We supply replacement steering parts for light trucks and need a greaseable tie rod end to add to the range.
It links the threaded adjusting sleeve of the steering linkage to the steering arm at the wheel, and workshops fit it with hand tools.

1. Volume: 100,000 a year of one pattern.
2. Sleeve: the sleeve has a right-hand 11/16-18 internal thread. We need at least 60 mm of thread, ending 195.5 mm from the swivel centre, measured along the sleeve's axis. The length sets wheel toe and must lock once set.
3. Steering arm: the eye is 20 mm thick and tapers 1:8, from 15.06 mm at the face nearest the joint. That face lies 25.5 mm from the swivel centre. At mid travel the eye's axis stands at 82 degrees to the sleeve, leaning toward it.
4. Movement: at least 20 degrees of tilt every way from mid travel, and free rotation.
5. Load: 5 kN push or pull along the sleeve's axis, a peak when parking, with no permanent set.
6. Feel: no rattle, with seat wear taken up without adjustment. Turning torque no more than 4.5 N m, new or run in.
7. Safety: the joint must not pull apart even if its bearing surfaces break up.
8. Service: it takes grease from a standard gun, and surplus grease must get out without dislodging or splitting the seal.
9. Arm fastening: it must not work loose, must be seen to be locked, and must undo and refit with the same pieces.
10. Room: within 60 mm diameter around the swivel, apart from the link to the sleeve, and within 40 mm of the swivel centre on the side away from the arm.
11. Mass: under 1 kg complete.
12. Environment: mud, water and road salt, from -30 to +70 °C.

---

**What the steering asks of the joint**

1. **Load cases.** The 5 kN acts through the ball's centre, while the arm grips the stud 25.5 mm away. The stud therefore bends as a short cantilever. A second case is a blow along the stud, and a third is grease pressure under the seal.

2. **Crank the housing by 4 degrees.** The arm's eye leans 8 degrees, so a straight housing would need 28 degrees of tilt on one side to give the required 20. With a 13 mm neck, its throat 10 mm above the ball's centre would open to 2 × (10 tan 28° + 6.5/cos 28°) = 25.4 mm. A 28 mm ball would then overlap it by only 1.3 mm a side. Cranking the neck by the full 8 degrees would centre the tilt on mid travel, but put an axial force of 5,000 × sin 8° = 700 N on the ball. A preload of 900 N, to beat it, would turn at 5.1 N m once bedded in, and 4.5 is allowed. At 4 degrees the force is 5,000 × sin 4° = 350 N. Mid travel then lies 4 degrees off the cup's axis, which leaves 25 - 4 = 21 degrees of tilt on the short side. The shank's axis passes 47 × sin 4° = 3.3 mm from the ball's centre.

**Keeping the ball in**

3. **Ball of 28 mm nominal, 27.94 mm as made.** A 22 mm ball on the same 13 mm neck, with its throat 7.9 mm out and tilting just the 24 degrees needed, would overlap its throat by about 0.4 mm a side. A 35 mm ball with the same walls would push the boot's ring to 60.5 mm, outside the room allowed. At 28 mm the cup is 51 mm and the ring 53.5 mm.

4. **Load the stud from the back.** If the stud entered from the arm's side, a closing piece there would be all that held it. Entering from the back, it meets a solid throat of 24.0 mm, 3.9 mm smaller than the ball. Broken seats cannot let it through.

5. **Stop the tilt on a face.** The stud's neck flares 5 degrees a side and the mouth is bevelled at 30 degrees. At 25 degrees of tilt the two lie flat together.

**Holding out rattle**

6. **Two steel seats, split behind the equator.** Seats that met at the equator would share the steering force, which would wedge them apart. The fixed bearing runs 4 mm past the equator with a straight bore. The sliding bearing starts 1.5 mm further back and carries the preload.

7. **Disc spring, DIN 2093 C 28.** It must beat the 350 N from the crank. Squeezed by 0.35 mm it gives about 550 N, an estimate still to be tested. An error of 0.05 mm in the squeeze shifts that by about 50 N; the thicker B 28 would shift by 90 N. A coil spring for that force, with a 22 mm mean diameter, needs wire of about 3.4 mm at 800 MPa. Three coils are 10.2 mm high when shut, against 1.45 mm for the disc. With the same plate and nipple, the joint would reach about 42 mm behind the centre, and 40 is allowed.

8. **A stop before the spring goes flat.** The sliding bearing's recess is 1.3 mm deep and the spring 0.8 mm thick. After 0.15 mm of lift the bearing lands on the cover plate.

**Stud and steering arm**

9. **Stud section.** At the arm's face the taper is 15.06 mm. Bending is 5,000 × 25.5 / (π × 15.06³ / 32) = 380 MPa. At the top of the waist, 14.07 mm across and 18.5 mm out, it is 340 MPa. Case-hardening steel 16MnCr5 gives a hard ball over a tough core of about 1,050 MPa tensile strength.

10. **7/16-20 thread.** The eye narrows to 12.56 mm at its far face, so a 1/2 inch thread (12.7 mm) would not pass. The stud's taper ends 3.5 mm inside the eye, so the nut pulls on the arm and not against the taper's end.

11. **Castle nut with a spring clip.** A friction locknut does not show that it is locked, and a split pin is used once. The clip passes through nut and stud, snaps into a groove round the nut and is meant to be used again. The hole for service is 10 mm above the arm. A second one, 10 mm further out, pins the nut for delivery.

**Grease in, dirt out**

12. **One path from nipple to boot.** Grease enters a well in the cover plate and runs along four grooves in each bearing, 2.5 mm wide and 0.8 mm deep. Two dogs on the fixed bearing stop the sliding one turning, so the grooves stay in line.

13. **A boot that the arm compresses.** Its free top stands 37.5 mm from the ball's centre, and the arm pushes it down 12 mm. That leaves slack for tilt and puts the collar's ribs on a plain land of the stud. With mid travel 4 degrees off the cup's axis, the boot must follow 24 degrees, where its dome has to span 22.2 mm. The dome's wall is 22.4 mm long; with the top at 35.5 mm it would be 20.7 mm, enough for only 20 degrees. A slit in the vent, shut at rest, lets surplus grease out.

**Making 100,000 a year**

- **Housing:** 42CrMo4, drop forged in one piece with its shank, then quenched and tempered. The dies part through the shank's axis, with 4 degrees of draft and a blended neck. Pocket, spigot and shank are then machined, and paint keeps off salt.
- **Ball stud:** cold headed, thread rolled, ball and waist turned, then drilled and slotted. It is case hardened from ball to taper, leaving the thread tough, and ground there.
- **Bearings:** sintered steel, pressed, hardened, ground and oiled. Grooves and keyways run along the pressing axis.
- **Cover plate:** C10C, cold headed with its boss, then drilled and tapped.
- **Boot and ring:** chloroprene rubber moulded onto a stamped DC01 ring, whose bore is shaved to size.
- **Castle nut:** 23MnB4, cold formed, tapped, grooved, slotted and hardened.
- **Jam nut:** C10C, cold formed and tapped.
- **Clip:** spring wire, with all its bends in one plane.
- **Bought:** disc spring, and a 1/4-28 taper-thread nipple with a ball check.

**Closing the joint**

1. Press the fixed bearing in from the back. It passes the 36 mm sliding bore without scoring it and grips in a 35.5 mm seat.
2. Drop in the greased stud, thread first.
3. Add the sliding bearing over the dogs, then the spring.
4. Press the cover plate to its step and roll the 1.6 mm rim over it. This leaves no thread to loosen.
5. Screw in the nipple.
6. Press the boot's ring onto the spigot.
7. Run on the castle nut and pin it at the outer hole, then run on the jam nut.

**Check against the brief**

1. Volume: met in the choice of processes; the tooling is not costed.
2. Sleeve: met. The thread is 72 mm long, with 63.5 mm free beside the jam nut, and ends 195.5 mm from the centre. The jam nut locks the setting.
3. Arm: met. The stud takes the given eye, with 16.5 mm of taper in contact, at the 82 degree angle.
4. Movement: met for the joint, at 21 degrees from mid travel on the short side, more on the others, and full rotation. The boot is laid out to follow 24 degrees from the cup's axis unstretched; to be tested.
5. Load: met by calculation for the stud, at 380 MPa against a core yield of about 600 MPa, and the shank. At the thread's 15.7 mm root, pull gives 26 MPa and the 3.3 mm offset 43 MPa, 69 MPa together, against a yield of about 750 MPa. Seats and rolled rim are to be tested.
6. Feel: the torque is not yet shown to be met. The sums assume a friction of 0.1; the seats' friction is still to be measured. New, with the ball on the seats' edges, it is 0.1 × 550 × 14 × (12/7.2 + 9/10.7) = 1.9 N m. Bedded in, it is estimated at 5.1 × 550 / 900 = 3.1 N m. A disc squeezed 0.05 mm too far and 25% over its nominal force, as DIN 2093 allows, gives 600 × 1.25 = 750 N, and 5.1 × 750 / 900 = 4.3 N m. A friction of 0.11 would make that 4.7 N m, and the spring's spread in force would then have to be cut. Rattle is to be tested: after about 0.16 mm of take-up the preload falls below the crank's 350 N, and a parking peak can then lift the ball slightly off the fixed seat. The seats' wear over the joint's life has to be worked out; if it goes further, the spring must be changed for one that keeps its force over more travel.
7. Safety: met toward the arm, with 3.9 mm of ball over the throat. The other way only the rolled rim holds the cover plate, and its strength is to be tested.
8. Service: to be tested. The vent's opening pressure is not known, and the ring's hold at its loosest fit is estimated at 0.75 kN. If the vent opens too late to spare ring and rubber, its slit must be longer and the 1.4 mm hole over it wider.
9. Arm fastening: the lock is positive and visible. Release is to be tested, because the stud stands 15.5 mm above the service hole and the clip must be sprung wide of it. If that spoils the clip, the stud must end nearer the service hole, without the outer one.
10. Room: met, at 53.5 mm diameter, or 55.1 mm around the eye's axis at mid travel, and 33.2 mm to the nipple's tip.
11. Mass: estimated at 0.91 kg; to be weighed.
12. Environment: to be tested in salt spray and at both temperatures.

design.py (build123d, millimetres) builds the pieces and their assembly, and ends with product, the parts list, where each made piece names the folder of its shop programs. Its other words: bodies: what moves as one, the first standing still; joins: how the copies of a body hold; joints: a tree, each at 0 in the pose drawn; after: joints that move first; holds_by: the pair that keeps a setting, or hand, or load; flexible: thin and springy; stops: copies that meet at the end of a range; order: each copy with the way it comes from, and how far; show: about six seconds of the product at work; stands: false if it is held, hung or bolted down; mounted: what a wall, door or bench holds; set: formed after fitting; comes_out: pulls right out; bends: pressed aside as the other moves; part_of: the larger machine; limbs: a latch, tab or flap that bends as part of its piece; yearly: how many are made in a year; spec: the ratings, loads, sizes and flows of such a product; turn: leaves its place by turning; tolerances: datums, sizes and fits that matter, by piece.

FILE: design.py
"""Greaseable steering tie rod end. The round pieces are built along z, with the ball's centre at the origin."""
from math import cos, radians, sin, sqrt, tan

from build123d import *


# Shank: 11/16-18 UNS, for the adjusting sleeve
SHANK_THREAD, SHANK_PITCH, SHANK_THREAD_L = 17.46, 25.4 / 18, 72
SHANK_D, SHANK_L, SHANK_TURNED_L, SHANK_CHAMFER, SHANK_RAMP = 19, 148.6, 74, 1.2, 25
CRANK, CRANK_X = 4, -47  # half the lean of the arm's eye, which halves the steering force along the ball's axis
SHANK_END = Pos(CRANK_X, 0, 0) * Rot(0, CRANK, 0) * Pos(-SHANK_L, 0, 0) * Rot(0, 90, 0)  # z runs toward the cup

# Neck: x, width, thickness and fullness of each section
NECK = [(CRANK_X, 21, 18.2, 0.6), (-39, 26, 16.8, 0.75), (-31, 31.6, 15.4, 0.9), (-23, 37.2, 14.4, 0.95), (-15, 42.6, 14, 0.95), (-7, 47.6, 14, 0.95)]
NECK_ROUND_AT, NECK_BLEND = [SHANK_L - back for back in (24, 19, 14, 8)], 3

# Cup
CUP_D, CUP_BACK, CUP_CHAMFER, CUP_CROWN, DRAFT = 51, -16, 0.5, 15, 4
SEAM_W, SEAM_H = 2.4, 0.2  # trimmed flash line
SHOULDER_Z, SHOULDER_D = 8.5, 62
CUP_FRONT, SPIGOT_D, SPIGOT_CHAMFER = 13, 42, 0.5  # press seat of the boot's ring
POCKET_D, POCKET_FLOOR, POCKET_CORNER = 36, 9, 1
FIXED_D, FIXED_FACE, LEAD_IN = 35.5, -4, 0.5  # a smaller press seat, so that pressing doesn't score the sliding bore
STEP_D, STEP_Z = 39, -13.5  # seat of the cover plate
RIM_T, RIM_REACH, RIM_EDGE, RIM_UPRIGHT = 1.6, 2.2, 1, -19.5  # rolled over the cover plate
TILT, MOUTH_BEVEL, MOUTH_LAND = 25, 30, 1
FORGE_STOCK, FORGE_EDGE = 1.5, 2.5

# Steering arm: an eye reamed 1:8, which takes nearly all of the taper and pushes the boot's collar down onto the stud's land
ARM_Z, ARM_T = 25.5, 20  # its near face and its thickness

# Ball stud: 1:8 taper for the steering arm, 7/16-20 UNF
SEAT_D, BALL_PLAY, BALL_FLAT = 28, 0.06, -12.5  # pressing closes the fixed seat by 0.03
BALL_D = SEAT_D - BALL_PLAY
WAIST_D, WAIST_END, WAIST_BLEND = 13, 18.5, 2
WAIST_FLARE = MOUTH_BEVEL - TILT  # at full tilt the waist lies flat on the mouth's bevel
WAIST_APEX = sqrt(BALL_D**2 - WAIST_D**2) / 2 - WAIST_D / 2 / tan(radians(WAIST_FLARE))
WAIST_TOP = ((WAIST_END - WAIST_APEX) * tan(radians(WAIST_FLARE)), WAIST_END)
LAND_Z, TAPER_START = 20.5, ARM_Z - 1  # between them the plain land on which the fitted boot seals
TAPER, TAPER_END, TAPER_SMALL = 1 / 8, 42, 13
TAPER_LARGE = TAPER_SMALL + TAPER * (TAPER_END - TAPER_START)
STUD_THREAD, STUD_PITCH, STUD_THREAD_START, STUD_TIP, STUD_CHAMFER = 11.11, 25.4 / 20, 44, 71, 0.9
ROLLING_D = STUD_THREAD - 0.65 * STUD_PITCH
TIP_SLOT_W, TIP_SLOT_DEPTH = 3.4, 2.5
CROSS_HOLE_D, HOLE_OVER_NUT = 3, 10  # from the nut's bearing face up into its slots
NUT_Z = 55.5
OUTER_HOLE_Z = NUT_Z + HOLE_OVER_NUT  # pins the nut as delivered
LOCK_HOLE_Z = ARM_Z + ARM_T + HOLE_OVER_NUT  # pins the nut once it is tightened on the arm
MOUTH_D = round(2 * (CUP_FRONT * tan(radians(MOUTH_BEVEL)) - WAIST_APEX * sin(radians(WAIST_FLARE)) / cos(radians(MOUTH_BEVEL))), 1)
THROAT_D = MOUTH_D - 2 * (CUP_FRONT - POCKET_FLOOR - MOUTH_LAND) * tan(radians(MOUTH_BEVEL))

# Bearings: the fixed one reaches past the ball's equator, so the steering force doesn't wedge the two apart
PRESS_FIT, SLIDE_PLAY, BEARING_GAP, BEARING_CHAMFER = 0.04, 0.1, 1.5, 0.4
FIXED_BORE, SLIDING_BORE, SLIDING_FACE = 24, 18, FIXED_FACE - BEARING_GAP
GROOVES, GREASE_W, GREASE_DEPTH = 4, 2.5, 0.8
DOG_R, DOG_W, DOG_H, DOG_CORNER, DOG_PLAY = 16, 6, 3, 0.5, 0.25  # two dogs of the fixed bearing keep the sliding one from turning
RECESS_D, RECESS_DEPTH = 28.4, 1.3
# Each seat is ground from its bearing's back, and floor and step are turned in one pass: the stop gap holds within 0.1
STOP_GAP, SEATING = 0.15, 0.09  # the lift to the plate, once the spring has closed the ball's play by SEATING
BEARING_BACK = STEP_Z + STOP_GAP - SEATING

# Disc spring DIN 2093 C 28: 550 N as fitted, 680 N at the stop (half of its cone); drawn at its free height
SPRING_OD, SPRING_ID, SPRING_T, SPRING_CONE = 28, 14.2, 0.8, 1
SPRING_SQUEEZE = SPRING_T + SPRING_CONE - RECESS_DEPTH - (BEARING_BACK - STEP_Z)

# Cover plate, and long nipple with 1/4-28 taper thread, which locks and seals before its hexagon seats
PLATE_D, PLATE_T, PLATE_EDGE = STEP_D - 0.3, 2.5, 0.2
WELL_D, WELL_FLOOR_D, WELL_DEPTH = 12, 8, 2.2  # room for grease and the tilted ball
BOSS_D, BOSS_FOOT_D, BOSS_FOOT_H, BOSS_THREAD_L = 13, 19, 5, 6.5
NIPPLE_THREAD, NIPPLE_PITCH, NIPPLE_SHANK = 6.35, 25.4 / 28, 7.9
NIPPLE_AF, NIPPLE_HEX_H, NIPPLE_H, NIPPLE_HEAD, NIPPLE_NECK, NIPPLE_BORE = 7.94, 3, 9.6, 6.5, 4.8, 2
PLATE_BACK, BOSS_H = STEP_Z - PLATE_T, WELL_DEPTH + BOSS_THREAD_L
NIPPLE_Z = STEP_Z - WELL_DEPTH - NIPPLE_SHANK
PLATE = [(0, WELL_DEPTH), (WELL_FLOOR_D / 2, WELL_DEPTH), (WELL_D / 2, 0), (PLATE_D / 2 - PLATE_EDGE, 0), (PLATE_D / 2, PLATE_EDGE),
         (PLATE_D / 2, PLATE_T - PLATE_EDGE), (PLATE_D / 2 - PLATE_EDGE, PLATE_T), (BOSS_FOOT_D / 2, PLATE_T), (BOSS_D / 2, BOSS_FOOT_H),
         (BOSS_D / 2, BOSS_H - PLATE_EDGE), (BOSS_D / 2 - PLATE_EDGE, BOSS_H), (0, BOSS_H)]

# Boot and its ring, drawn free. The arm holds the collar down at ARM_Z, and the dome, then slack, tilts 24 degrees unstretched
RING_OD, RING_T, SKIN_T = 53.5, 3, 0.8
RING_FIT, BOOT_WALL, BOOT_SQUEEZE, COLLAR_T = 0.1, 1.5, 0.4, 4.5
RING_ID = SPIGOT_D - RING_FIT
BEAD_D, BOOT_D, BOOT_WIDEST, BOOT_BLEND, BOOT_DRAFT = 47.5, 44.6, 14.5, 1, 1
COLLAR_D, COLLAR_Z, BOOT_TOP, BOOT_BORE = 24, 35, 37.5, 14.5
FACE_RECESS_D, FACE_RECESS, FACE_LIP_D, FACE_LIP_W = 20.4, 0.7, 18.4, 1
RIB_ZS, RIB_W, RIB_BORE = (33.9, 35.8), 1.6, 13.3  # sealing ribs
VENT_ANGLE, VENT_R, VENT_Z, VENT_L, VENT_W, VENT_CORNER, VENT_D = 65, 17.3, 32.6, 4.6, 4.2, 0.3, 1.4
VENT_DEPTH, VENT_SKIN, VENT_POCKET_D = 1.5, 0.8, 2.4
SLIT_L, SLIT_W = 1.3, 0.1  # lanced through the vent's skin: it lies shut until grease pressure parts it
VENT = Rot(0, 0, VENT_ANGLE) * Pos(VENT_R, 0, VENT_Z)

# Nuts, for 3/4 and 15/16 inch spanners
NUT_AF, NUT_H, FLANGE_D, FLANGE_T, FLANGE_EDGE = 19, 12, 25, 1.2, 0.4
FLANGE_H, FLANGE_LAND_D = 2, 22  # the flange's cone ends in a flat land round the hexagon
SLOTS, SLOT_W, SLOT_DEPTH = 6, 4, 5.2
CLIP_GROOVE_D, CLIP_GROOVE_W = 18, 2.4  # round the crown, level with the slots' floors
JAM_AF, JAM_H = 23.8, 8.5
NUT_CHAMFER, NUT_INSET, NUT_SINK = 30, 0.1, 0.3

# Clip pin: the corners of its centre line, from the straight leg's tip to the hook
CLIP_WIRE, CLIP_BEND, CLIP_SWEEP, CLIP_HOOK = 1.6, 2.4, 6, 1.8
CLIP_LEG, CLIP_BACK = (CROSS_HOLE_D - CLIP_WIRE) / 2, 17.2
CLIP = [(-21.5, 0), (9.8, 0), (13, -5.2), (CLIP_BACK, -2.6), (CLIP_BACK, 8.8), (13.8, 11.3), (9.3, 6), (1, 9.5), (-10.4, 10.3), (-4.3, 6.2)]
CLIP_RADII = [CLIP_BEND] * 6 + [CLIP_SWEEP, CLIP_HOOK]
CLIP_DIP = 13  # the sprung leg is swung down about the straight one until it snaps into the nut's groove
CLIP_ROOT, CLIP_LIFT = (CLIP_BACK, 3, 0), 5.5  # the sprung leg bends about the back of the loop to leave the groove
CLIP_SWING, CLIP_PULL = 100, 35  # swung up clear of the stud's tip, the clip pulls out

# The shank lies along x, and the stud points to the front, drawn on the cup's axis: mid travel is 4 degrees nearer the shank
PLACE = Pos(0, 0, RING_OD / 2) * Rot(0, 0, -CRANK) * Rot(90, 0, 0)
STUD_TURN = 3
STUD_PLACE = PLACE * Rot(0, 0, STUD_TURN)
CLIP_PLACE = STUD_PLACE * Pos(0, CLIP_LEG, OUTER_HOLE_Z) * Rot(-CLIP_DIP, 0, 0)


def slope(angle):
    return tan(radians(angle))


def near(sketch, *points):
    """The corners of a sketch that lie nearest to the points."""
    return [sketch.vertices().sort_by_distance((*p, 0))[0] for p in points]


def ball_r(z, d=SEAT_D):
    """A sphere's radius at height z, or its height at that radius."""
    return sqrt(d * d / 4 - z * z)


def neck_section(width, thickness, fullness=0.552, draft=0):
    """A circle at the shank, nearly a drafted rectangle at the cup."""
    w, t = width / 2, thickness / 2
    with BuildSketch() as section:
        with BuildLine():
            for i, j in ((1, 1), (-1, 1), (-1, -1), (1, -1)):
                Bezier((0, j * w), (i * t * fullness, j * (w - t * fullness * slope(draft))), (i * t, j * w * fullness), (i * t, 0))
        make_face()
    return section.face()


def flash_line():
    """The low band that trimming leaves along the cranked parting."""
    tip = SHANK_END.position
    edge = [((SHANK_END * Pos(0, 0, z)).position.X, SHANK_D / 2 + SEAM_H) for z in NECK_ROUND_AT]
    edge += [(x, width / 2 + SEAM_H) for x, width, *_ in NECK]
    with BuildPart() as band:
        with BuildSketch():
            with BuildLine():
                Polyline((tip.X + 1, 0), (tip.X + 1, edge[0][1]), edge[0])
                Spline(edge)
                Line(edge[-1], (0, 0))
                mirror(about=Plane.XZ)
            make_face()
            Circle(CUP_D / 2 + SEAM_H)
        extrude(amount=CUP_D, both=True)
        with BuildSketch(Plane.XZ):
            parting = [(tip.X, tip.Z), (CRANK_X, 0), (CUP_D, 0)]
            Polygon([(x, z - SEAM_W / 2) for x, z in parting] + [(x, z + SEAM_W / 2) for x, z in parting[::-1]], align=None)
        extrude(amount=CUP_D, both=True, mode=Mode.INTERSECT)
    return band.part


def forged_body():
    """Cup, neck and shank before any cutting."""
    r, back, front = CUP_D / 2, RIM_UPRIGHT - FORGE_STOCK, CUP_FRONT + FORGE_STOCK
    sections = [SHANK_END * Pos(0, 0, z) * neck_section(SHANK_D, SHANK_D) for z in NECK_ROUND_AT]
    sections += [Pos(x, 0, 0) * Rot(0, 90, 0) * neck_section(*sizes, DRAFT) for x, *sizes in NECK]
    with BuildPart() as body:
        with BuildSketch(Plane.XZ) as cup:
            ends = [(r - abs(z) * slope(DRAFT), z) for z in (back, front)]
            Polygon((0, back), ends[0], (r, 0), ends[1], (0, front), align=None)
            fillet(near(cup, (r, 0)), CUP_CROWN)
            fillet(near(cup, *ends), FORGE_EDGE)
        revolve(axis=Axis.Z)
        loft(sections)
        fillet(body.edges(Select.NEW), NECK_BLEND)
        extrude(sections[0], amount=NECK_ROUND_AT[0], dir=-SHANK_END.z_axis.direction)
        add(flash_line())
    return body.part


def make_housing(rolled=True):
    """With its rim rolled over the cover plate, or still upright."""
    step, rim, spigot, thread = STEP_D / 2, STEP_D / 2 + RIM_T, SPIGOT_D / 2, SHANK_THREAD / 2
    with BuildPart() as housing:
        add(forged_body())
        split(bisect_by=Plane.XY.offset(CUP_BACK))
        chamfer(housing.faces().sort_by(Axis.Z)[0].edges(), CUP_CHAMFER)
        with BuildSketch(Plane.XZ) as pocket:
            Polygon((0, CUP_BACK), (step, CUP_BACK), (step, STEP_Z), (POCKET_D / 2, STEP_Z), (POCKET_D / 2, FIXED_FACE),
                    (FIXED_D / 2, FIXED_FACE + LEAD_IN), (FIXED_D / 2, POCKET_FLOOR), (THROAT_D / 2, POCKET_FLOOR),
                    (THROAT_D / 2, POCKET_FLOOR + MOUTH_LAND), (MOUTH_D / 2, CUP_FRONT), (0, CUP_FRONT), align=None)
            fillet(near(pocket, (FIXED_D / 2, POCKET_FLOOR)), POCKET_CORNER)
        revolve(axis=Axis.Z, mode=Mode.SUBTRACT)
        with BuildSketch(Plane.XZ) as boot_seat:
            Polygon((0, CUP_FRONT), (spigot, CUP_FRONT), (spigot, SHOULDER_Z), (SHOULDER_D / 2, SHOULDER_Z),
                    (SHOULDER_D / 2, 2 * CUP_FRONT), (0, 2 * CUP_FRONT), align=None)
            chamfer(near(boot_seat, (spigot, CUP_FRONT)), SPIGOT_CHAMFER)
        revolve(axis=Axis.Z, mode=Mode.SUBTRACT)
        with BuildSketch(Plane.XZ) as closure:
            inner, top = (step - RIM_REACH, PLATE_BACK - RIM_T) if rolled else (step, RIM_UPRIGHT)
            Polygon((inner, PLATE_BACK), (inner, top), (rim, top), (rim, PLATE_BACK), align=None)
            if rolled:
                fillet(near(closure, (rim, top)), RIM_EDGE)
        revolve(axis=Axis.Z)
        with BuildSketch(Plane(SHANK_END * Rot(90, 0, 0))):
            Polygon((thread - SHANK_CHAMFER, 0), (SHANK_D, 0), (SHANK_D, SHANK_TURNED_L + (SHANK_D - thread) / slope(SHANK_RAMP)),
                    (thread, SHANK_TURNED_L), (thread, SHANK_CHAMFER), align=None)
        revolve(axis=SHANK_END.z_axis, mode=Mode.SUBTRACT)
    return housing.part


def make_ball_stud():
    waist, plain, thread = WAIST_D / 2, ROLLING_D / 2, STUD_THREAD / 2
    flat, root = (ball_r(BALL_FLAT, BALL_D), BALL_FLAT), (waist, ball_r(waist, BALL_D))
    with BuildPart() as stud:
        with BuildSketch(Plane.XZ) as profile:
            with BuildLine():
                ThreePointArc(flat, (BALL_D / 2, 0), root)
                Polyline(root, WAIST_TOP, (TAPER_LARGE / 2, LAND_Z), (TAPER_LARGE / 2, TAPER_START), (TAPER_SMALL / 2, TAPER_END),
                         (plain, TAPER_END + TAPER_SMALL / 2 - plain), (plain, STUD_THREAD_START), (thread, STUD_THREAD_START),
                         (thread, STUD_TIP - STUD_CHAMFER), (thread - STUD_CHAMFER, STUD_TIP), (0, STUD_TIP), (0, BALL_FLAT), flat)
            make_face()
            fillet(near(profile, root), WAIST_BLEND)
        revolve(axis=Axis.Z)
        with Locations((0, 0, LOCK_HOLE_Z), (0, 0, OUTER_HOLE_Z)):
            Cylinder(CROSS_HOLE_D / 2, 2 * STUD_THREAD, rotation=(90, 0, 0), mode=Mode.SUBTRACT)
        with Locations((0, 0, STUD_TIP)):
            Box(2 * STUD_THREAD, TIP_SLOT_W, 2 * TIP_SLOT_DEPTH, mode=Mode.SUBTRACT)
    return stud.part


def bearing(d, bore, face, back, back_chamfer, stock):
    """A seat that is spherical above the ball's equator and straight below, with grease grooves that run on through its bore."""
    r, floor = d / 2, bore / 2 + GREASE_DEPTH
    with BuildPart() as ring:
        with BuildSketch(Plane.XZ) as profile:
            Polygon((bore / 2, face), (r, face), (r, back), (bore / 2, back), align=None)
            chamfer(near(profile, (r, back)), back_chamfer)
            Polygon((floor, face), (r + stock, face), (r + stock, back - back_chamfer), (floor, back - back_chamfer), align=None)
            with Locations((0, -SEAT_D / 2)):
                SlotCenterToCenter(SEAT_D, SEAT_D - 2 * stock, rotation=90, mode=Mode.SUBTRACT)
        revolve(axis=Axis.Z)
        for k in range(GROOVES // 2):
            with BuildSketch(Plane.XZ.rotated((0, 0, (k + 0.5) * 360 / GROOVES))):
                with Locations((0, -SEAT_D / 2)):
                    SlotCenterToCenter(SEAT_D, SEAT_D + 2 * GREASE_DEPTH, rotation=90)
                Rectangle(2 * floor, 2 * SEAT_D)
            extrude(amount=GREASE_W / 2, both=True, mode=Mode.SUBTRACT)
    return ring.part


def dogs(play=0):
    """The outline of both dogs, or with play of their keyways."""
    with BuildSketch() as outline:
        with PolarLocations(DOG_R + DOG_W / 2, 2, 90):
            RectangleRounded(DOG_W + 2 * play, DOG_W + 2 * play, DOG_CORNER + play)
    return outline.sketch


def make_fixed_bearing(stock=0):
    d = FIXED_D + PRESS_FIT
    with BuildPart() as fixed:
        add(bearing(d, FIXED_BORE, FIXED_FACE, POCKET_FLOOR, POCKET_CORNER + BEARING_CHAMFER, stock))
        with BuildSketch(Plane.XY.offset(FIXED_FACE)):
            Circle(d / 2 + stock)
            add(dogs(), mode=Mode.INTERSECT)
        extrude(amount=-DOG_H)
    return fixed.part


def make_sliding_bearing(stock=0):
    with BuildPart() as sliding:
        add(bearing(POCKET_D - SLIDE_PLAY, SLIDING_BORE, -SLIDING_FACE, -BEARING_BACK, BEARING_CHAMFER, stock))
        with BuildSketch(Plane.XY.offset(-BEARING_BACK)):
            Circle(RECESS_D / 2)
        extrude(amount=-RECESS_DEPTH, mode=Mode.SUBTRACT)
        extrude(dogs(DOG_PLAY), amount=-BEARING_BACK, mode=Mode.SUBTRACT)
    return sliding.part


def make_disc_spring():
    with BuildPart() as spring:
        with BuildSketch(Plane.XZ):
            Polygon((SPRING_ID / 2, 0), (SPRING_OD / 2, SPRING_CONE), (SPRING_OD / 2, SPRING_CONE + SPRING_T), (SPRING_ID / 2, SPRING_T), align=None)
        revolve(axis=Axis.Z)
    return spring.part


def make_cover_plate():
    with BuildPart() as plate:
        with BuildSketch(Plane.XZ):
            Polygon(PLATE, align=None)
        revolve(axis=Axis.Z)
        Hole(NIPPLE_THREAD / 2)
    return plate.part


def make_grease_nipple():
    head_z = NIPPLE_H - NIPPLE_HEAD / 3
    with BuildPart() as nipple:
        with BuildSketch():
            RegularPolygon(NIPPLE_AF / 2, 6, major_radius=False)
        extrude(amount=NIPPLE_HEX_H)
        Cylinder(NIPPLE_THREAD / 2, NIPPLE_SHANK, align=(Align.CENTER, Align.CENTER, Align.MAX))
        Cylinder(NIPPLE_NECK / 2, NIPPLE_H, align=(Align.CENTER, Align.CENTER, Align.MIN))
        with Locations((0, 0, head_z)):
            Sphere(NIPPLE_HEAD / 2)
        split(bisect_by=Plane.XY.offset(NIPPLE_H), keep=Keep.BOTTOM)
        Hole(NIPPLE_BORE / 2)
    return nipple.part


def make_boot_ring():
    with BuildPart() as ring:
        with BuildSketch(Plane.XY.offset(SHOULDER_Z)):
            Circle(RING_OD / 2)
            Circle(RING_ID / 2, mode=Mode.SUBTRACT)
        extrude(amount=RING_T)
    return ring.part


def boot_outside():
    """Flange, bead, dome, collar and vent block, as a solid."""
    flange, skin, face = SHOULDER_Z + RING_T, SHOULDER_Z + RING_T + SKIN_T, BOOT_TOP - FACE_RECESS
    widest, collar = (BOOT_D / 2, BOOT_WIDEST), (COLLAR_D / 2, COLLAR_Z)
    with BuildPart() as outside:
        with BuildSketch(Plane.XZ) as profile:
            with BuildLine():
                TangentArc(widest, collar, tangent=(-slope(BOOT_DRAFT), 1))
                Polyline(collar, (COLLAR_D / 2, BOOT_TOP), (FACE_RECESS_D / 2, BOOT_TOP), (FACE_RECESS_D / 2, face), (0, face), (0, flange),
                         (RING_OD / 2, flange), (RING_OD / 2, skin), (BEAD_D / 2, skin), (BEAD_D / 2, BOOT_WIDEST), widest)
            make_face()
            fillet(near(profile, (BEAD_D / 2, BOOT_WIDEST), collar), BOOT_BLEND)
            with Locations((FACE_LIP_D / 2, face)):
                Circle(FACE_LIP_W / 2)
        revolve(axis=Axis.Z)
        with BuildSketch(Plane(VENT)):
            RectangleRounded(VENT_L, VENT_W, VENT_CORNER)
        extrude(amount=BOOT_WIDEST - VENT_Z + BOOT_WALL, taper=-BOOT_DRAFT)
        with Locations(VENT):
            Hole(VENT_D / 2, VENT_DEPTH)
    return outside.part

def boot_room():
    """The inside: a bead that seals on the housing's spigot, the dome, two ribs that grip the stud, and the pocket under the vent."""
    flange, bead, face = SHOULDER_Z + RING_T, SPIGOT_D / 2 - BOOT_SQUEEZE, BOOT_TOP - FACE_RECESS
    widest, neck = (BOOT_D / 2 - BOOT_WALL, BOOT_WIDEST), (COLLAR_D / 2, BOOT_TOP - COLLAR_T)
    with BuildPart() as room:
        with BuildSketch(Plane.XZ):
            with BuildLine():
                TangentArc(widest, neck, tangent=(-slope(BOOT_DRAFT), 1))
                Polyline(neck, (BOOT_BORE / 2, neck[1]), (BOOT_BORE / 2, face), (0, face), (0, flange),
                         (RING_ID / 2, flange), (bead, flange + BOOT_SQUEEZE), (bead, CUP_FRONT), widest)
            make_face()
            with Locations([((RIB_BORE + RIB_W) / 2, z) for z in RIB_ZS]):
                Circle(RIB_W / 2, mode=Mode.SUBTRACT)
        revolve(axis=Axis.Z)
        with BuildSketch(Plane(VENT).offset(-VENT_DEPTH - VENT_SKIN)):
            Circle(VENT_POCKET_D / 2)
        extrude(amount=BOOT_WIDEST - VENT_Z + VENT_DEPTH + VENT_SKIN)
    return room.part


def make_boot():
    with BuildPart() as boot:
        add(boot_outside())
        add(boot_room(), mode=Mode.SUBTRACT)
        with BuildSketch(Plane.XY.offset(VENT_Z)):
            with Locations((VENT.position.X, VENT.position.Y)):
                Rectangle(SLIT_L, SLIT_W)
        extrude(amount=-VENT_DEPTH - VENT_SKIN, mode=Mode.SUBTRACT)
    return boot.part


def hexagon(across, height):
    """A nut's body, its corners chamfered on both faces."""
    r = across / 2
    reach = r / 5
    with BuildPart() as body:
        with BuildSketch():
            RegularPolygon(r, 6, major_radius=False)
        extrude(amount=height)
        with BuildSketch(Plane.XZ):
            drop = reach * slope(NUT_CHAMFER)
            Polygon((0, 0), (r - NUT_INSET, 0), (r + reach, drop), (r + reach, height - drop), (r - NUT_INSET, height), (0, height), align=None)
        revolve(axis=Axis.Z, mode=Mode.INTERSECT)
    return body.part


def make_castle_nut():
    r, land = FLANGE_D / 2, FLANGE_LAND_D / 2
    with BuildPart() as nut:
        add(hexagon(NUT_AF, NUT_H))
        with BuildSketch(Plane.XZ) as flange:
            Polygon((0, 0), (r, 0), (r, FLANGE_T), (land, FLANGE_H), (0, FLANGE_H), align=None)
            fillet(near(flange, (r, 0), (r, FLANGE_T)), FLANGE_EDGE)
        revolve(axis=Axis.Z)
        with Locations(Pos(0, 0, NUT_H), Rot(180, 0, 0)):
            CounterSinkHole(STUD_THREAD / 2, STUD_THREAD / 2 + NUT_SINK, counter_sink_angle=90)
        with BuildSketch(Plane.XY.offset(NUT_H)):
            with PolarLocations(NUT_AF / 2, SLOTS, 180 / SLOTS):
                Rectangle(NUT_AF / 2, SLOT_W)
        extrude(amount=-SLOT_DEPTH, mode=Mode.SUBTRACT)
        with BuildSketch(Plane.XY.offset(NUT_H - SLOT_DEPTH)):
            Circle(r)
            Circle(CLIP_GROOVE_D / 2, mode=Mode.SUBTRACT)
        extrude(amount=CLIP_GROOVE_W, mode=Mode.SUBTRACT)
    return nut.part


def make_jam_nut():
    with BuildPart() as nut:
        add(hexagon(JAM_AF, JAM_H))
        with Locations(Pos(0, 0, JAM_H), Rot(180, 0, 0)):
            CounterSinkHole(SHANK_THREAD / 2, SHANK_THREAD / 2 + NUT_SINK, counter_sink_angle=90)
    return nut.part


def make_clip_pin():
    with BuildPart() as clip:
        with BuildLine():
            FilletPolyline(CLIP, radius=CLIP_RADII)
        with BuildSketch(Plane(CLIP[0], z_dir=(1, 0, 0))):
            Circle(CLIP_WIRE / 2)
        sweep()
    return clip.part


if __name__ == "__main__":
    assembly = Compound(children=[
        PLACE * make_housing(),  # Housing-1
        PLACE * make_fixed_bearing(),  # Fixed bearing-1
        STUD_PLACE * Rot(0, 0, 90) * make_ball_stud(),  # Ball stud-1
        PLACE * Rot(180, 0, 0) * make_sliding_bearing(),  # Sliding bearing-1
        PLACE * Pos(0, 0, STEP_Z - SPRING_SQUEEZE / 2) * make_disc_spring(),  # Disc spring-1
        PLACE * Pos(0, 0, STEP_Z) * Rot(180, 0, 0) * make_cover_plate(),  # Cover plate-1
        PLACE * Pos(0, 0, NIPPLE_Z) * Rot(180, 0, 0) * make_grease_nipple(),  # Grease nipple-1
        PLACE * make_boot_ring(),  # Boot ring-1
        PLACE * make_boot(),  # Boot-1
        STUD_PLACE * Pos(0, 0, NUT_Z) * Rot(0, 0, 90) * make_castle_nut(),  # Castle nut-1
        CLIP_PLACE * make_clip_pin(),  # Clip pin-1
        PLACE * SHANK_END * make_jam_nut(),  # Jam nut-1
    ])


def on_stud(z):
    return (PLACE * Pos(0, 0, z)).position


def thread(male, d, pitch, start, end, frame=Location()):
    return {"male": male, "d": d, "pitch": pitch, "from": (frame * Pos(0, 0, start)).position, "to": (frame * Pos(0, 0, end)).position}


FRONT, ALONG_CLIP = PLACE.z_axis.direction, STUD_PLACE.x_axis.direction
CLIP_PIVOT = CLIP_PLACE.position
NUT_TURNS_ON, NUT_TURNS_OFF = int((NUT_Z - STUD_THREAD_START) / STUD_PITCH), int((STUD_TIP - NUT_Z) / STUD_PITCH) + 1
TURNS_OFF, TURNS_ON = int(JAM_H / SHANK_PITCH) + 1, int((SHANK_THREAD_L - JAM_H) / SHANK_PITCH) - 1

product = {
    "name": "Steering tie rod end",
    "yearly": 100000,
    "part_of": "steering linkage of a light truck",
    "stands": False,
    "mounted": ["Housing-1"],
    "pieces": {
        "Housing": {"folder": "housing", "material": "alloy steel 42CrMo4", "finish": "#948250 paint", "set": True,
                    "threads": [thread(True, SHANK_THREAD, SHANK_PITCH, 0, SHANK_THREAD_L, SHANK_END)]},
        "Fixed bearing": {"folder": "fixed_bearing", "material": "sintered steel", "finish": "steel"},
        "Ball stud": {"folder": "ball_stud", "material": "case-hardening steel 16MnCr5", "finish": "zinc steel",
                      "threads": [thread(True, STUD_THREAD, STUD_PITCH, STUD_THREAD_START, STUD_TIP)]},
        "Sliding bearing": {"folder": "sliding_bearing", "material": "sintered steel", "finish": "steel"},
        "Disc spring": {"bought": "disc spring DIN 2093 C 28, phosphated", "material": "spring steel", "finish": "blackened steel", "grams": 2.9, "flexible": True},
        "Cover plate": {"folder": "cover_plate", "material": "cold-heading steel C10C", "finish": "zinc steel"},
        "Grease nipple": {"bought": "grease nipple 1/4-28 taper, straight, long thread, with ball check", "material": "steel", "finish": "zinc steel", "grams": 3,
                          "threads": [thread(True, NIPPLE_THREAD, NIPPLE_PITCH, 0, -NIPPLE_SHANK)]},  # a taper thread
        "Boot ring": {"folder": "boot_ring", "material": "steel DC01", "finish": "zinc steel"},
        "Boot": {"folder": "boot", "material": "rubber CR", "finish": "#3c8a3a rubber"},
        "Castle nut": {"folder": "castle_nut", "material": "bolt steel 23MnB4", "finish": "zinc steel",
                       "threads": [thread(False, STUD_THREAD, STUD_PITCH, 0, NUT_H)]},
        "Clip pin": {"folder": "clip_pin", "material": "spring steel", "finish": "zinc steel", "flexible": True},
        "Jam nut": {"folder": "jam_nut", "material": "cold-heading steel C10C", "finish": "zinc steel",
                    "threads": [thread(False, SHANK_THREAD, SHANK_PITCH, 0, JAM_H)]},
    },
    "bodies": {"housing": ["Housing-1"], "stud": ["Ball stud-1"], "castle nut": ["Castle nut-1"], "clip": ["Clip pin-1"], "jam nut": ["Jam nut-1"]},
    "joins": [
        ["Fixed bearing-1", "Housing-1", "press"],
        ["Housing-1", "Cover plate-1", "stake"],  # the rim is rolled over all round
        ["Boot-1", "Boot ring-1", "overmould"],
        ["Boot ring-1", "Housing-1", "press"],
    ],
    "joints": [
        # The stud spins without end, and tilt and lean together stay within one cone
        {"name": "swivel", "type": "ball", "on": "housing", "moves": "stud", "at": on_stud(0), "axis": FRONT,
         "range": {"tilt": [-TILT, TILT], "lean": [-TILT, TILT], "turn": [-180, 180]}, "holds_by": ["Sliding bearing-1", "Ball stud-1"]},
        {"name": "lock", "type": "screw", "on": "housing", "moves": "jam nut", "at": (PLACE * SHANK_END).position, "axis": [1, 0, 0],
         "pitch": SHANK_PITCH, "range": [-360 * TURNS_OFF, 360 * TURNS_ON], "comes_out": True},
        {"name": "clip", "type": "turn-slide", "on": "stud", "moves": "clip", "at": CLIP_PIVOT, "axis": ALONG_CLIP,
         "range": {"turn": [0, CLIP_SWING], "slide": [0, CLIP_PULL]}, "after": {"latch": CLIP_LIFT, "clip.turn": CLIP_SWING}, "comes_out": True,
         "holds_by": ["Clip pin-1", "Castle nut-1"]},
        {"name": "tighten", "type": "screw", "on": "stud", "moves": "castle nut", "at": on_stud(NUT_Z), "axis": FRONT, "pitch": STUD_PITCH,
         "range": [-360 * NUT_TURNS_ON, 360 * NUT_TURNS_OFF], "after": {"latch": CLIP_LIFT, "clip.turn": CLIP_SWING, "clip.slide": CLIP_PULL}, "comes_out": True},
    ],
    "limbs": [{"name": "latch", "of": "Clip pin-1", "box": [[-20, CLIP_ROOT[1], -CLIP_WIRE], [20, 20, CLIP_WIRE]],
               "at": (CLIP_PLACE * Pos(CLIP_ROOT)).position, "axis": -CLIP_PLACE.z_axis.direction, "range": [0, CLIP_LIFT]}],
    "stops": [{"joint": f"swivel.{way}", "at": end, "between": ["Ball stud-1", "Housing-1"]} for way in ("tilt", "lean") for end in (-TILT, TILT)],
    "bends": [
        ["Boot-1", "Ball stud-1"],  # the collar rides with the stud and the dome folds
        ["Clip pin-1", "Castle nut-1"],
        ["Clip pin-1", "Ball stud-1"],
    ],
    "order": [
        {"put": ["Housing-1"]},
        {"put": ["Fixed bearing-1"], "from": -FRONT, "travel": 35},
        {"put": ["Ball stud-1"], "from": -FRONT, "travel": 95},
        {"put": ["Sliding bearing-1"], "from": -FRONT, "travel": 25},
        {"put": ["Disc spring-1"], "from": -FRONT, "travel": 15},
        {"put": ["Cover plate-1"], "from": -FRONT, "travel": 15},
        {"put": ["Grease nipple-1"], "from": -FRONT, "travel": 10},
        {"group": "boot", "steps": [
            {"put": ["Boot ring-1"]},
            {"put": ["Boot-1"], "from": FRONT, "travel": 10},  # vulcanised onto the ring in the mould
        ]},
        {"put": ["@boot"], "from": FRONT, "travel": 70},
        {"put": ["Castle nut-1"], "from": FRONT, "travel": 20},
        {"put": ["Clip pin-1"], "turn": {"at": CLIP_PIVOT, "axis": ALONG_CLIP, "angle": CLIP_SWING}, "from": ALONG_CLIP, "travel": CLIP_PULL},
        {"put": ["Jam nut-1"], "from": [-1, 0, 0], "travel": 15},
    ],
    "show": [
        {"move": {"swivel.tilt": 13}, "seconds": 0.8},
        {"move": {"swivel.tilt": -13}, "seconds": 1.2},
        {"move": {"swivel.tilt": 0, "swivel.lean": 10}, "seconds": 0.8},
        {"move": {"swivel.lean": 0, "swivel.turn": 90}, "seconds": 1},
        {"move": {"swivel.turn": 0}, "seconds": 0.8},
        {"move": {"lock": 1800}, "seconds": 1.5},
    ],
    "tolerances": {"Boot ring": {"features": [{"at": [RING_ID / 2, 0, SHOULDER_Z + RING_T / 2], "size": "H8"}]}},  # as plated, tight on any h8 spigot
    "spec": {
        "size": [222, None, RING_OD],
        "mates": [["Housing-1", "11/16-18"], ["Ball stud-1", "7/16-20"]],
        "loads": [{"on": "Ball stud-1", "newtons": 5000, "way": [1, 0, 0], "at": on_stud(0)}],  # the knuckle holds the taper, so the force runs through the ball's centre
        # From the nipple to the pocket under the vent's slit, which is shut at rest
        "flows": [{"of": "grease", "in": on_stud(NIPPLE_Z - NIPPLE_H + 1), "out": (PLACE * VENT * Pos(0, 0, -VENT_DEPTH - VENT_SKIN - 1)).position}],
    },
}
